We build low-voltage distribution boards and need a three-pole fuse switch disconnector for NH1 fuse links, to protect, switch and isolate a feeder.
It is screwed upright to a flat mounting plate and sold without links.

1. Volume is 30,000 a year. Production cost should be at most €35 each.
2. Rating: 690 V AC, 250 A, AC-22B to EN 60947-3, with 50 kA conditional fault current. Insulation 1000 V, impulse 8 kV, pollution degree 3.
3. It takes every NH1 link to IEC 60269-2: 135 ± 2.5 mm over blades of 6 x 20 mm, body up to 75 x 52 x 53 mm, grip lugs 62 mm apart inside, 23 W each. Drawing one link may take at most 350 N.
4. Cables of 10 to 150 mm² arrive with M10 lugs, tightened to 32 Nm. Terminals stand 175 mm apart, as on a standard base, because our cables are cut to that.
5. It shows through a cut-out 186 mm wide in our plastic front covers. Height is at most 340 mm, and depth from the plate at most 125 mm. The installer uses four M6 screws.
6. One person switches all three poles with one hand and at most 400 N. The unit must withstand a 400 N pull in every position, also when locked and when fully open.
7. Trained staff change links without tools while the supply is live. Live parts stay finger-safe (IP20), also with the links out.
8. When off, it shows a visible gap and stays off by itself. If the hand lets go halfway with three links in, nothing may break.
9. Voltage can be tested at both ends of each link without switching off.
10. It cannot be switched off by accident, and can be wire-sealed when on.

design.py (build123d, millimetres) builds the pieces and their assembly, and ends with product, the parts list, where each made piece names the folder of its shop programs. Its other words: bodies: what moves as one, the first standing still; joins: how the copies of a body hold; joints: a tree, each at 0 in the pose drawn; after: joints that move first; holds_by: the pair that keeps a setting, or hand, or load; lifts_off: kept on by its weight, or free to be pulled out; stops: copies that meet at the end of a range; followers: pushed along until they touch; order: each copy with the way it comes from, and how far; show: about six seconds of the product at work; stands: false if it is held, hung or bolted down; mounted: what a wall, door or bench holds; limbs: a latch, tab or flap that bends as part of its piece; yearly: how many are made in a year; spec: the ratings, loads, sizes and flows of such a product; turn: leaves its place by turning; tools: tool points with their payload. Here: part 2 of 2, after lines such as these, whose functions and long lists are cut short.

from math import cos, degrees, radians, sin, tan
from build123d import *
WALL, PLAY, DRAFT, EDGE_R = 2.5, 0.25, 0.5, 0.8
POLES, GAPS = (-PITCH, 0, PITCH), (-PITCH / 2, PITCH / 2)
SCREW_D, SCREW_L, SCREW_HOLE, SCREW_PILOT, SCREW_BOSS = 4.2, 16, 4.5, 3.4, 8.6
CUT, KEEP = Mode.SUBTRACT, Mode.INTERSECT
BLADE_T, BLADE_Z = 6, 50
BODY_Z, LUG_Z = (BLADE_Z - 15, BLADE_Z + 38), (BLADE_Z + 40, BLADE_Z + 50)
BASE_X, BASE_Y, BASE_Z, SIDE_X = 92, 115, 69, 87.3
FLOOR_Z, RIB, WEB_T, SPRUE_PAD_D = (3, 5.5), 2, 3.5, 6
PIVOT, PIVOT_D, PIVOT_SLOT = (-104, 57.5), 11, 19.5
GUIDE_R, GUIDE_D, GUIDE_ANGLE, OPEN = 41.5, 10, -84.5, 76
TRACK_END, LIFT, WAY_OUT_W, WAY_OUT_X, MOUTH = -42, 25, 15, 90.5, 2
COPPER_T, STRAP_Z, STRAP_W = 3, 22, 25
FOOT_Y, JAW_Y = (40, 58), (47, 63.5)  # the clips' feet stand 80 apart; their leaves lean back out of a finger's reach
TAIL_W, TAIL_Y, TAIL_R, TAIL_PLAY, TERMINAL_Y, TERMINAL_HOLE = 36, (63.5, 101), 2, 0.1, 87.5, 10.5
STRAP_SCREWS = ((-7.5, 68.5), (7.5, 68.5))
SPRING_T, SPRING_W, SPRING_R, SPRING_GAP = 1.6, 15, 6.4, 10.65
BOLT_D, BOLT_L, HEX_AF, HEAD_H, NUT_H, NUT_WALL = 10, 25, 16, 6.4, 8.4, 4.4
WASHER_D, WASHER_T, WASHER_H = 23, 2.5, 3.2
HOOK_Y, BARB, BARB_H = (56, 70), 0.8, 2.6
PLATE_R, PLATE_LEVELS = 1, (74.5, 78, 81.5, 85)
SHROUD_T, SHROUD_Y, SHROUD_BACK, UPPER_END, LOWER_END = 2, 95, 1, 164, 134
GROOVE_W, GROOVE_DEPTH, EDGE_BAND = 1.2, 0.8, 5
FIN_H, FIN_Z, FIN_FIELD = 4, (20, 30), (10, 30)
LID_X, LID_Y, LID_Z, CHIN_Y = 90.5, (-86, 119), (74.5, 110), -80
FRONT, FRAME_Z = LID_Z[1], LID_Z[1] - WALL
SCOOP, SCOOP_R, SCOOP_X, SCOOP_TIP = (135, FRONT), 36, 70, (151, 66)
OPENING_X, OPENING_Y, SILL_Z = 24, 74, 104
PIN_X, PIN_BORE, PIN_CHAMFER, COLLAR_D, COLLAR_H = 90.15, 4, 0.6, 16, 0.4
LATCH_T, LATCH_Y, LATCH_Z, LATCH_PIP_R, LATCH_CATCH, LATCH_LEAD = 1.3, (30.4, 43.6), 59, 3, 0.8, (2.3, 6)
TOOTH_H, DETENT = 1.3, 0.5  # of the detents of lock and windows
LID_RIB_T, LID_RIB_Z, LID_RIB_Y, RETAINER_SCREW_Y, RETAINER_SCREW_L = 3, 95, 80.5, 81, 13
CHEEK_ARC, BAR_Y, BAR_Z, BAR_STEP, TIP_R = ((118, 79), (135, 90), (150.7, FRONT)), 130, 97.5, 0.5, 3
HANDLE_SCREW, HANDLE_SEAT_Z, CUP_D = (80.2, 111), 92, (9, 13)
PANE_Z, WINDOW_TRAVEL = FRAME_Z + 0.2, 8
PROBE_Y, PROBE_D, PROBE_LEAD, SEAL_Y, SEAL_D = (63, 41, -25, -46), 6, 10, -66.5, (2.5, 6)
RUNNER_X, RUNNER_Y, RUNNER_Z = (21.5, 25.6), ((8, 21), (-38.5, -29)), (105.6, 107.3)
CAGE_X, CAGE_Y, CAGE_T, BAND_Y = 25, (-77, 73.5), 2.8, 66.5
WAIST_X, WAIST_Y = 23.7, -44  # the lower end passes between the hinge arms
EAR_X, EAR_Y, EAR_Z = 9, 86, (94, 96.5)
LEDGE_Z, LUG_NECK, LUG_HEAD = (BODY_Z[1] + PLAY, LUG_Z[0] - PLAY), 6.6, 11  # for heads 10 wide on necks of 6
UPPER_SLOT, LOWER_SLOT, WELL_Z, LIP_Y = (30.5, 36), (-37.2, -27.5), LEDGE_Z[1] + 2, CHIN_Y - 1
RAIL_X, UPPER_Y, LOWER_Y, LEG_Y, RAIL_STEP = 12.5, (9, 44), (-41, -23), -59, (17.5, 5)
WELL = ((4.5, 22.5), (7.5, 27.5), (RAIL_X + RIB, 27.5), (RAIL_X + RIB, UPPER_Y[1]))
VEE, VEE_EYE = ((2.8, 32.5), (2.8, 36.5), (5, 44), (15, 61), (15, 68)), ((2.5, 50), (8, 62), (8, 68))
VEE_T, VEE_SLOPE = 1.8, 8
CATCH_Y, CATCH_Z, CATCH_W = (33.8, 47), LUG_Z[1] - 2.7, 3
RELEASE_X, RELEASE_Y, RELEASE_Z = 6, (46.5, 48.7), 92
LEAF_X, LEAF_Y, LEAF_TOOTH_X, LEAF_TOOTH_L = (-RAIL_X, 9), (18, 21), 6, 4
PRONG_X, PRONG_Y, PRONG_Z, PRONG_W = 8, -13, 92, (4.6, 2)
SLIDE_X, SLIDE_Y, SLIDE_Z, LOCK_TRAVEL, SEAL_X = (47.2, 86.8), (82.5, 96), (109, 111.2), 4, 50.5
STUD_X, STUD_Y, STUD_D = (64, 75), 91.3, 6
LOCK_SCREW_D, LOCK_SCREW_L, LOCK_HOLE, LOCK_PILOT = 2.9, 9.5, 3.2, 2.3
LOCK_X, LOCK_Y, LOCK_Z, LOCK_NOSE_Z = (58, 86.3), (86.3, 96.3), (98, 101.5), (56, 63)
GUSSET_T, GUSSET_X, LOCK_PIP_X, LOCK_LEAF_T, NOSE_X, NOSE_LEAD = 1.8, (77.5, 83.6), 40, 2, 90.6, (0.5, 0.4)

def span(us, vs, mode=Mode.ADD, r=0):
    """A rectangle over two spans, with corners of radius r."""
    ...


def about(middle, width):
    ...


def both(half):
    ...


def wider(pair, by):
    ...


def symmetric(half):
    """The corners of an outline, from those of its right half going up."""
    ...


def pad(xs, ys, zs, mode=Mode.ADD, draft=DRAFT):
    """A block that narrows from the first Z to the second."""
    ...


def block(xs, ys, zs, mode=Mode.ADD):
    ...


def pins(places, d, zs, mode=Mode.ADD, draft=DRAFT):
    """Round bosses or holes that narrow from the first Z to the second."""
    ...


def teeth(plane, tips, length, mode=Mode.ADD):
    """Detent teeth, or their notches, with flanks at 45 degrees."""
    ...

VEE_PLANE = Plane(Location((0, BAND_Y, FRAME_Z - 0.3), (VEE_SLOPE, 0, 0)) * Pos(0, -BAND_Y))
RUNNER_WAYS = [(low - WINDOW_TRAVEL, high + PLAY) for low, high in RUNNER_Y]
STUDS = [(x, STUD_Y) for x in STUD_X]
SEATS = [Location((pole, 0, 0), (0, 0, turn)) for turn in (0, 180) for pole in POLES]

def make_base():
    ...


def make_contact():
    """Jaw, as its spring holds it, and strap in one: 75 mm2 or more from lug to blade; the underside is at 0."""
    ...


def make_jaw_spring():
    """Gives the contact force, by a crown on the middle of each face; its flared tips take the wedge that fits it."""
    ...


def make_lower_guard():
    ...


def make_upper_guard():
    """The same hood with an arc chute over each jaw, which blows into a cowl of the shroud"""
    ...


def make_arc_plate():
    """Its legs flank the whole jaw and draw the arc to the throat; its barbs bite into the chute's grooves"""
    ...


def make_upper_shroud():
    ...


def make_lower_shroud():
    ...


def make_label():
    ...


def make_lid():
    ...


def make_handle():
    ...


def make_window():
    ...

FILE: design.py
def make_fuse_retainer():
    plate, deep, well_x = (FRAME_Z, FRAME_Z - WALL), (FRAME_Z, LEDGE_Z[0]), RAIL_X + RIB
    with BuildPart() as cage:
        # Upper seat: a well whose floor is the ledge behind the lug's head
        with BuildSketch(Plane.XY.offset(FRAME_Z)):
            Polygon(*symmetric(WELL), align=None)
        extrude(amount=LEDGE_Z[0] - FRAME_Z, taper=DRAFT)
        with BuildSketch(Plane.XY.offset(FRAME_Z)):
            Polygon(*symmetric([*WELL[:3], (well_x, BAND_Y)]), align=None)
            offset(amount=-RIB, kind=Kind.INTERSECTION)
        extrude(amount=WELL_Z - FRAME_Z, taper=DRAFT, mode=CUT)
        block(about(0, LUG_HEAD), (UPPER_SLOT[0], BAND_Y), (LEDGE_Z[1], WELL_Z), CUT)
        # Lower seat: a block of three cells; the middle one is as wide as the lug's head
        pad(both(well_x), LOWER_Y, deep)
        pad(about(0, LUG_HEAD), (LOWER_Y[0] + RIB, LOWER_SLOT[1] + 1), (FRAME_Z, LEDGE_Z[1]), CUT)
        pad((LUG_HEAD / 2 + 1.5, RAIL_X), wider(LOWER_Y, -RIB), (FRAME_Z, LEDGE_Z[1]), CUT)
        pad(about(0, LUG_HEAD), (LOWER_SLOT[1], 0), (LEDGE_Z[0], plate[1]), CUT)
        block(about(0, LUG_HEAD), (UPPER_SLOT[1], BAND_Y), LEDGE_Z, CUT)
        for slot in (UPPER_SLOT, LOWER_SLOT):
            block(about(0, LUG_NECK), (slot[0], slot[1] + 1), (LEDGE_Z[0], WELL_Z), CUT)
        # The right half of the frame
        pad((CAGE_X - CAGE_T, CAGE_X), (WAIST_Y - RIB, CAGE_Y[1]), deep)
        pad((WAIST_X - RIB - 0.2, WAIST_X), (CAGE_Y[0], WAIST_Y + RIB), deep)
        for y in (UPPER_Y[1], LOWER_Y[1]):
            pad((well_x - 1, CAGE_X - 1), (y - RIB, y), deep)
        for x, y in ((WAIST_X, CAGE_Y[0]), (CAGE_X, CAGE_Y[1] - RIB)):
            pad((-1, x - 1), (y, y + RIB), (FRAME_Z, EAR_Z[0]))
        with BuildSketch(Plane.XY.offset(FRAME_Z)):
            span((0, CAGE_X - 1), (BAND_Y, CAGE_Y[1] - 1))
            span((RAIL_X + 0.5, CAGE_X - 1), (UPPER_Y[0], UPPER_Y[1] - 1))
            span((RAIL_STEP[0], CAGE_X - 1), (RAIL_STEP[1], UPPER_Y[0]))
            span((RAIL_X + 0.5, WAIST_X - 0.5), (LEG_Y, LOWER_Y[1] - 1))
            span((0, LUG_HEAD / 2), (PROBE_Y[3] - 4, LOWER_Y[0] + 1))  # shutters behind the probe holes
            span((0, LUG_HEAD / 2), (PROBE_Y[2], PROBE_Y[2] + 4))
            span((0, 4), (PROBE_Y[0] - 3.5, BAND_Y))
        extrude(amount=-WALL)
        with BuildSketch(Plane.XY.offset(FRAME_Z)):  # prong that leads the lower lug in
            with Locations((PRONG_X, 0)):
                Polygon(*symmetric([(PRONG_W[0] / 2, LOWER_Y[1] - 1), (PRONG_W[1] / 2, PRONG_Y)]), align=None)
        extrude(amount=LEDGE_Z[0] - FRAME_Z, taper=DRAFT)
        pad(about(PRONG_X, PRONG_W[0] + 0.2), (LOWER_Y[1] + PLAY, 0), (FRAME_Z, PRONG_Z), CUT)
        for ys in RUNNER_WAYS:  # ways for the window's runners, which end its travel
            block((RUNNER_X[0] - PLAY, CAGE_X), ys, plate, CUT)
        # A lip that lies on the lid's sill, and an ear for the screw
        block((0, WAIST_X - 0.5), (LIP_Y, CAGE_Y[0] + 1), (SILL_Z, SILL_Z + WALL))
        block((0, SEAL_D[1]), (CHIN_Y, SEAL_Y), (SILL_Z + WALL, FRAME_Z), CUT)
        pad((-1, EAR_X), (CAGE_Y[1] - 1, EAR_Y), (FRAME_Z, EAR_Z[0]))
        pad((-1, EAR_X - RIB), (CAGE_Y[1], BASE_Y), (FRAME_Z, EAR_Z[1]), CUT)
        split(bisect_by=Plane.YZ)
        mirror(about=Plane.YZ)
        pins([(0, RETAINER_SCREW_Y)], SCREW_HOLE, EAR_Z, CUT, 0)
        # V-shaped catch: the upper lug slides down under its ramp, and its square face locks the link in the slot's end
        with BuildSketch(VEE_PLANE):
            Polygon(*symmetric(VEE), align=None)
            Polygon(*symmetric(VEE_EYE), align=None, mode=CUT)
        extrude(amount=VEE_T, dir=(0, 0, -1))
        with BuildPart():
            with BuildSketch(Plane.YZ):
                face, end = CATCH_Y
                Polygon((face, CATCH_Z), (face + 1, CATCH_Z), (end, LUG_Z[1] + 2), (end, FRAME_Z), (face - 0.1, FRAME_Z), align=None)
            extrude(amount=CATCH_W / 2, both=True)
            # Release tab: pressed toward the window, it lifts the catch and the link slides out
            pad(both(RELEASE_X), RELEASE_Y, (FRAME_Z, RELEASE_Z))
            split(bisect_by=VEE_PLANE.offset(-VEE_T / 2), keep=Keep.BOTTOM)
        # Detent leaf for the window; it rests unbent in either notch, so the nylon does not creep
        block((LEAF_X[0] - 1, LEAF_X[1]), LEAF_Y, (FRAME_Z, FRAME_Z - RIB))
        teeth(Plane.YZ.offset(LEAF_TOOTH_X), [(sum(LEAF_Y) / 2, PANE_Z + BARB)], LEAF_TOOTH_L)
    return cage.part


def make_lock_slide():
    with BuildPart() as slide:
        with BuildSketch(Plane.XY.offset(SLIDE_Z[0])):
            span(SLIDE_X, SLIDE_Y, r=0.8)
        extrude(amount=SLIDE_Z[1] - SLIDE_Z[0])
        pad((SLIDE_X[0], SLIDE_X[0] + RIB), wider(SLIDE_Y, -1), (SLIDE_Z[1], SLIDE_Z[1] + 1), draft=15)  # thumb ridge
        block(about(SEAL_X, GROOVE_W), SLIDE_Y, (SLIDE_Z[0], FRONT), CUT)  # passes the sealing wire when locked
        pins(STUDS, STUD_D, (SLIDE_Z[0], LOCK_Z[1]))
        pins(STUDS, LOCK_PILOT, (SLIDE_Z[0] + 0.5, LOCK_Z[1]), CUT, 0)
    return slide.part


def make_lock_bolt():
    """Its nose enters the unused upper pivot slot; if the lid is shut locked, its ramp pushes the slide back"""
    with BuildPart() as bolt:
        top, (low, high), x = FRAME_Z - 0.2, LOCK_NOSE_Z, LOCK_X[1]
        with BuildSketch(Plane.XZ.offset(-LOCK_Y[1])):
            tip = high - NOSE_LEAD[1]
            Polygon((GUSSET_X[0], LOCK_Z[1]), (GUSSET_X[0] + 2, BASE_Z + 6), (GUSSET_X[1], BASE_Z + 0.5), (GUSSET_X[1] + 0.2, low),
                    (x, low), (NOSE_X, tip - 1), (NOSE_X, tip), (NOSE_X - NOSE_LEAD[0], high), (x + 0.4, high), (x, LOCK_Z[1]), align=None)
        extrude(amount=LOCK_Y[1] - LOCK_Y[0])
        pad((0, BASE_X), LOCK_Y, (LOCK_Z[1], low), KEEP)
        inside = wider(LOCK_Y, -GUSSET_T)
        pad((0, GUSSET_X[1]), inside, (BASE_Z, LOCK_Z[0]), CUT)
        block(LOCK_X, LOCK_Y, LOCK_Z)
        # A rim that slides behind the lid's front
        pad(LOCK_X, LOCK_Y, (LOCK_Z[1], top))
        pad(wider(LOCK_X, -WALL), inside, (top, LOCK_Z[1]), CUT)
        pins(STUDS, LOCK_HOLE, LOCK_Z, CUT, 0)
        # Detent leaf, level with its tooth
        block((LOCK_PIP_X - RIB, LOCK_X[0] + 1), about(STUD_Y, 4), (top - LOCK_LEAF_T, top))
        teeth(Plane.XZ.offset(-STUD_Y), [(LOCK_PIP_X, FRAME_Z + DETENT)], 3.5)
        block((0, LOCK_X[0] - 1), LOCK_Y, (LOCK_Z[1], top - LOCK_LEAF_T), CUT)
    return bolt.part


def make_screw(d=SCREW_D, length=SCREW_L):
    with BuildPart() as screw:
        with BuildSketch(Plane.XZ):
            Polygon((0, -length), (0.1 * d, -length), (d / 2, 0.8 * d - length), (d / 2, 0), (0.95 * d, 0),
                    (0.95 * d, 0.48 * d), (0.62 * d, 0.83 * d), (0, 0.83 * d), align=None)
        revolve()
        with BuildSketch(Plane.XY.offset(d)):
            RegularPolygon(0.4 * d, 6)
        extrude(amount=-0.6 * d, mode=CUT)
    return screw.part


def make_terminal_bolt():
    with BuildPart() as bolt:
        with BuildSketch():
            RegularPolygon(HEX_AF / 2, 6, major_radius=False)
        extrude(amount=HEAD_H)
        pins([(0, 0)], BOLT_D, (0, -BOLT_L), draft=0)
    return bolt.part


def make_terminal_nut():
    with BuildPart() as nut:
        with BuildSketch():
            RegularPolygon(HEX_AF / 2, 6, major_radius=False)
            Circle(BOLT_D / 2, mode=CUT)
        extrude(amount=NUT_H)
    return nut.part


def make_spring_washer():
    with BuildPart() as washer:
        with BuildSketch(Plane.XZ):
            bore, rim = TERMINAL_HOLE / 2, WASHER_D / 2
            Polygon((bore, WASHER_H - WASHER_T), (rim - 1, 0), (rim, 0), (rim, WASHER_T), (bore + 1, WASHER_H), (bore, WASHER_H), align=None)
        revolve()
    return washer.part


MIDDLE = LOWER_END + FIN_H
UPRIGHT, TURNED = Location((0, 0, MIDDLE), (90, 0, 0)), Rot(0, 0, 180)
STRAP_TOP = STRAP_Z + COPPER_T

if __name__ == "__main__":
    contact, spring, plate = make_contact(), make_jaw_spring(), make_arc_plate()
    window, retainer = make_window(), make_fuse_retainer()
    screw, lock_screw = make_screw(), make_screw(LOCK_SCREW_D, LOCK_SCREW_L)
    retainer_screw = make_screw(SCREW_D, RETAINER_SCREW_L)
    bolt, nut, spring_washer = make_terminal_bolt(), make_terminal_nut(), make_spring_washer()
    seats = [UPRIGHT * seat for seat in SEATS]
    assembly = Compound(children=[
        UPRIGHT * make_base(),  # Base-1
        *[s * Pos(0, 0, STRAP_Z) * contact for s in seats],  # Contact
        *[s * Pos(0, sum(JAW_Y) / 2, STRAP_Z - SPRING_T) * spring for s in seats],  # Jaw spring
        *[s * Pos(x, y, STRAP_TOP) * screw for s in seats for x, y in STRAP_SCREWS],  # Strap screw
        *[s * Pos(0, TERMINAL_Y, STRAP_Z - NUT_H) * nut for s in seats],  # Terminal nut
        *[s * Pos(0, TERMINAL_Y, STRAP_TOP) * spring_washer for s in seats],  # Spring washer
        *[s * Pos(0, TERMINAL_Y, STRAP_TOP + WASHER_H) * bolt for s in seats],  # Terminal bolt
        UPRIGHT * make_upper_guard(),  # Upper guard-1
        UPRIGHT * TURNED * make_lower_guard(),  # Lower guard-1
        *[UPRIGHT * Pos(pole, 0, z) * plate for pole in POLES for z in PLATE_LEVELS],  # Arc plate
        UPRIGHT * make_upper_shroud(),  # Upper shroud-1
        UPRIGHT * TURNED * make_lower_shroud(),  # Lower shroud-1
        UPRIGHT * TURNED * Pos(0, 0, BASE_Z - GROOVE_DEPTH) * make_label(),  # Label-1
        UPRIGHT * make_lid(),  # Lid-1
        UPRIGHT * make_handle(),  # Handle-1
        *[UPRIGHT * Pos(x, HANDLE_SCREW[1], HANDLE_SEAT_Z - WALL) * Rot(180, 0, 0) * screw for x in both(HANDLE_SCREW[0])],  # Handle screw
        *[UPRIGHT * Pos(pole, 0) * window for pole in POLES],  # Window
        *[UPRIGHT * Pos(pole, 0) * retainer for pole in POLES],  # Fuse retainer
        *[UPRIGHT * Pos(pole, RETAINER_SCREW_Y, EAR_Z[0]) * Rot(180, 0, 0) * retainer_screw for pole in POLES],  # Retainer screw
        UPRIGHT * make_lock_slide(),  # Lock slide-1
        UPRIGHT * make_lock_bolt(),  # Lock bolt-1
        *[UPRIGHT * Pos(x, y, LOCK_Z[0]) * Rot(180, 0, 0) * lock_screw for x, y in STUDS],  # Lock screw
    ])


def at(x, y, z):
    """A point of a piece, in the upright product."""
    return [x, -z, MIDDLE + y]


def copies(name, count):
    return [f"{name}-{n + 1}" for n in range(count)]


def put(names, way, travel=80):
    return {"put": names, "from": way, "travel": travel}


def made(name, material, finish):
    return {name: {"folder": name.lower().replace(" ", "_"), "material": material, "finish": finish}}


GREY, NYLON = "#e0e3e5 plastic", "PA6-GF30 V0"
AHEAD, BEHIND, ABOVE, BELOW = [0, -1, 0], [0, 1, 0], [0, 0, 1], [0, 0, -1]
NUMBERED = list(enumerate(POLES, 1))
HAND_PULL = 400  # newtons, the greatest test force on a one-hand actuator to IEC 60947-3
LINK_PULL = 350  # newtons at most to draw an NH1 link, shared by its two ends

product = {
    "name": "NH1 fuse switch disconnector",
    "yearly": 30000,
    "pieces": {
        **made("Base", NYLON, GREY),
        **made("Contact", "copper ETP", "silver"),
        **made("Jaw spring", "stainless spring steel 301", "stainless steel"),
        **made("Upper guard", NYLON, GREY),
        **made("Lower guard", NYLON, GREY),
        **made("Arc plate", "steel DC01", "zinc steel"),
        **made("Upper shroud", "PA6 V0", GREY),
        **made("Lower shroud", "PA6 V0", GREY),
        **made("Label", "PC", "white plastic"),
        **made("Lid", NYLON, GREY),
        **made("Handle", NYLON, GREY),
        **made("Window", "PC V0", "#34373a clear plastic"),
        **made("Fuse retainer", NYLON, GREY),
        **made("Lock slide", NYLON, "#0a6fc2 plastic"),
        **made("Lock bolt", NYLON, GREY),
        "Terminal bolt": {"bought": "ISO4017 M10x25"},
        "Terminal nut": {"bought": "ISO4032 M10"},
        "Spring washer": {"bought": "conical spring washer M10, DIN 6796, 10.5 x 23 x 2.5", "material": "spring steel",
                          "finish": "zinc steel", "grams": 6.5},
        "Strap screw": {"bought": "TAPPING 4.2x16"},
        "Handle screw": {"bought": "TAPPING 4.2x16"},
        "Retainer screw": {"bought": "TAPPING 4.2x13"},
        "Lock screw": {"bought": "TAPPING 2.9x9.5"},
    },
    "bodies": {
        "base": ["Base-1"],
        "lid": ["Lid-1", "Handle-1", *copies("Handle screw", 2), *copies("Fuse retainer", 3), *copies("Retainer screw", 3)],
        "lock": ["Lock slide-1", "Lock bolt-1", *copies("Lock screw", 2)],
        **{f"window {n}": [f"Window-{n}"] for n, _ in NUMBERED},
    },
    "joins": [
        *[[f"{end} {hood}-1", "Base-1", "snap"] for end in ("Upper", "Lower") for hood in ("guard", "shroud")],
        *[[name, "Upper guard-1", "press"] for name in copies("Arc plate", 12)],
        ["Label-1", "Lower shroud-1", "glue"],
    ],
    "joints": [
        # The lid lifts off only when fully open, by sliding up its slots; shut, its latches hold it
        {"name": "open", "type": "hinge", "on": "base", "moves": "lid", "at": at(0, *PIVOT), "axis": [1, 0, 0],
         "range": [0, OPEN], "after": {"unlock": LOCK_TRAVEL}, "holds_by": ["Lid-1", "Base-1"], "lifts_off": True},
        {"name": "unlock", "type": "slide", "on": "lid", "moves": "lock", "at": at(*STUDS[0], FRAME_Z), "axis": [-1, 0, 0],
         "range": [0, LOCK_TRAVEL], "holds_by": ["Lock bolt-1", "Lid-1"]},
        *[{"name": f"test {n}", "type": "slide", "on": "lid", "moves": f"window {n}", "at": at(pole, 0, PANE_Z), "axis": BELOW,
           "range": [0, WINDOW_TRAVEL], "holds_by": [f"Fuse retainer-{n}", f"Window-{n}"]} for n, pole in NUMBERED],
    ],
    "stops": [
        *[{"joint": "open", "at": end, "between": ["Lid-1", "Base-1"]} for end in (0, OPEN)],
        *[{"joint": "unlock", "at": end, "between": ["Lock slide-1", "Lid-1"]} for end in (0, LOCK_TRAVEL)],
        *[{"joint": f"test {n}", "at": 0, "between": [f"Window-{n}", "Lid-1"]} for n, _ in NUMBERED],
        *[{"joint": f"test {n}", "at": WINDOW_TRAVEL, "between": [f"Window-{n}", f"Fuse retainer-{n}"]} for n, _ in NUMBERED],
    ],
    "limbs": [  # the jaws and the V-shaped catches bend too, but only when a link is fitted
        *[{"name": f"{side} latch", "of": "Lid-1", "at": at(s * (PIN_X - LATCH_T / 2), LATCH_Y[0], LID_Z[0]), "axis": [0, 0, s], "range": [0, 4.5],
           "box": [[s * PIN_X - 3, LATCH_Y[0] - 1, LATCH_Z - 1], [s * PIN_X + 3, LATCH_Y[1] + 1, LID_Z[0] - 0.1]]}
          for side, s in (("left", -1), ("right", 1))],
        {"name": "lock detent", "of": "Lock bolt-1", "at": at(LOCK_X[0], STUD_Y, FRAME_Z - 1), "axis": BELOW, "range": [0, 3],
         "box": [[LOCK_PIP_X - 3, LOCK_Y[0], LOCK_Z[1]], [LOCK_X[0] - 0.1, LOCK_Y[1], FRONT]]},
        *[{"name": f"window detent {n}", "of": f"Fuse retainer-{n}", "at": at(pole + LEAF_X[0], LEAF_Y[0], FRAME_Z - 1), "axis": ABOVE, "range": [0, 3],
           "box": [[LEAF_X[0], LEAF_Y[0] - 0.5, SILL_Z], [LEAF_X[1] + 1, LEAF_Y[1] + 0.5, FRONT]]} for n, pole in NUMBERED],
    ],
    "followers": [
        *[{"joint": f"{side} latch", "between": [f"{side} latch", "Base-1"], "toward": -1} for side in ("left", "right")],
        {"joint": "lock detent", "between": ["lock detent", "Lid-1"], "toward": -1},
        *[{"joint": f"window detent {n}", "between": [f"window detent {n}", f"Window-{n}"], "toward": -1} for n, _ in NUMBERED],
    ],
    "order": [
        {"put": ["Base-1"]},
        put(copies("Terminal nut", 6), AHEAD),
        *[step for n in range(1, 7) for step in (
            {"group": f"jaw {n}", "steps": [{"put": [f"Contact-{n}"]}, put([f"Jaw spring-{n}"], BELOW if n <= 3 else ABOVE, 20)]},
            put([f"@jaw {n}"], AHEAD))],
        put(copies("Strap screw", 12), AHEAD),
        *[put(copies(name, 6), AHEAD) for name in ("Spring washer", "Terminal bolt")],
        {"group": "arc chutes", "steps": [{"put": ["Upper guard-1"]}, put(copies("Arc plate", 12), ABOVE, 30)]},
        put(["@arc chutes"], AHEAD, 100),
        put(["Lower guard-1"], AHEAD, 100),
        put(["Upper shroud-1"], ABOVE),
        put(["Lower shroud-1"], BELOW),
        put(["Label-1"], AHEAD),
        {"group": "lid", "steps": [
            {"put": ["Lid-1"]},
            {"put": copies("Window", 3), "path": [[0, 2.7, 0], [0, 0, 2.5], [0, 60, 0]]},
            {"put": copies("Fuse retainer", 3), "path": [[0, 0, 2.5], [0, 60, 0]]},
            put(copies("Retainer screw", 3), BEHIND),
            put(["Handle-1"], AHEAD),
            put(copies("Handle screw", 2), BEHIND),
            put(["Lock slide-1"], AHEAD),
            put(["Lock bolt-1"], BEHIND),
            put(copies("Lock screw", 2), BEHIND)]},
        # The lid is hung in and shut with its lock slid open, and locked afterwards
        {"put": ["@lid"], "turn": {"at": at(0, *PIVOT), "axis": [1, 0, 0], "angle": OPEN}, "path": [[0, 0, LIFT], [0, -80, 0]]},
    ],
    "show": [
        {"move": {"unlock": LOCK_TRAVEL}, "seconds": 0.6},
        {"move": {"open": OPEN}, "seconds": 1.5},
        {"move": {"open": 0}, "seconds": 1.5},
        {"move": {"unlock": 0}, "seconds": 0.6},
        {"move": {f"test {n}": WINDOW_TRAVEL for n, _ in NUMBERED}, "seconds": 0.9},
        {"move": {f"test {n}": 0 for n, _ in NUMBERED}, "seconds": 0.9},
    ],
    "stands": False,
    "mounted": ["Base-1"],  # by the installer's four M6 screws
    "spec": {
        # Rated with three 23 W links, which close the poles and limit the fault, but are not drawn
        "volts": 690, "amps": 250, "hz": 50, "ka": 50, "bil_kv": 8, "watts_lost": 90, "ip": 20,
        "size": [184, 112, 306], "grams": 2390,
        "mates": [*[[f"Contact-{n}", "NH1 base", at(pole, 0, BLADE_Z), AHEAD] for n, pole in NUMBERED],
                  *[[name, "stud M10"] for name in copies("Terminal bolt", 6)]],
        "loads": [  # the hand on the bar, a link's lugs on their ledges, and its blade in a jaw
            {"on": "Handle-1", "newtons": HAND_PULL, "way": AHEAD, "at": at(0, SCOOP[0], BAR_Z)},
            *[{"on": "Fuse retainer-2", "newtons": LINK_PULL / 2, "way": BEHIND, "at": at(0, sum(slot) / 2, LEDGE_Z[1])}
              for slot in (UPPER_SLOT, LOWER_SLOT)],
            {"on": "Contact-2", "newtons": LINK_PULL / 2, "way": AHEAD, "at": at(0, sum(JAW_Y) / 2, STRAP_TOP)},
        ],
        # Links are changed with the supply live: the lid is swung open, lifted, then pulled ahead
        "swap": {"pull": AHEAD, "grip": "Handle-1", "release": "unlock", "live": True, "tools": False},
    },
}
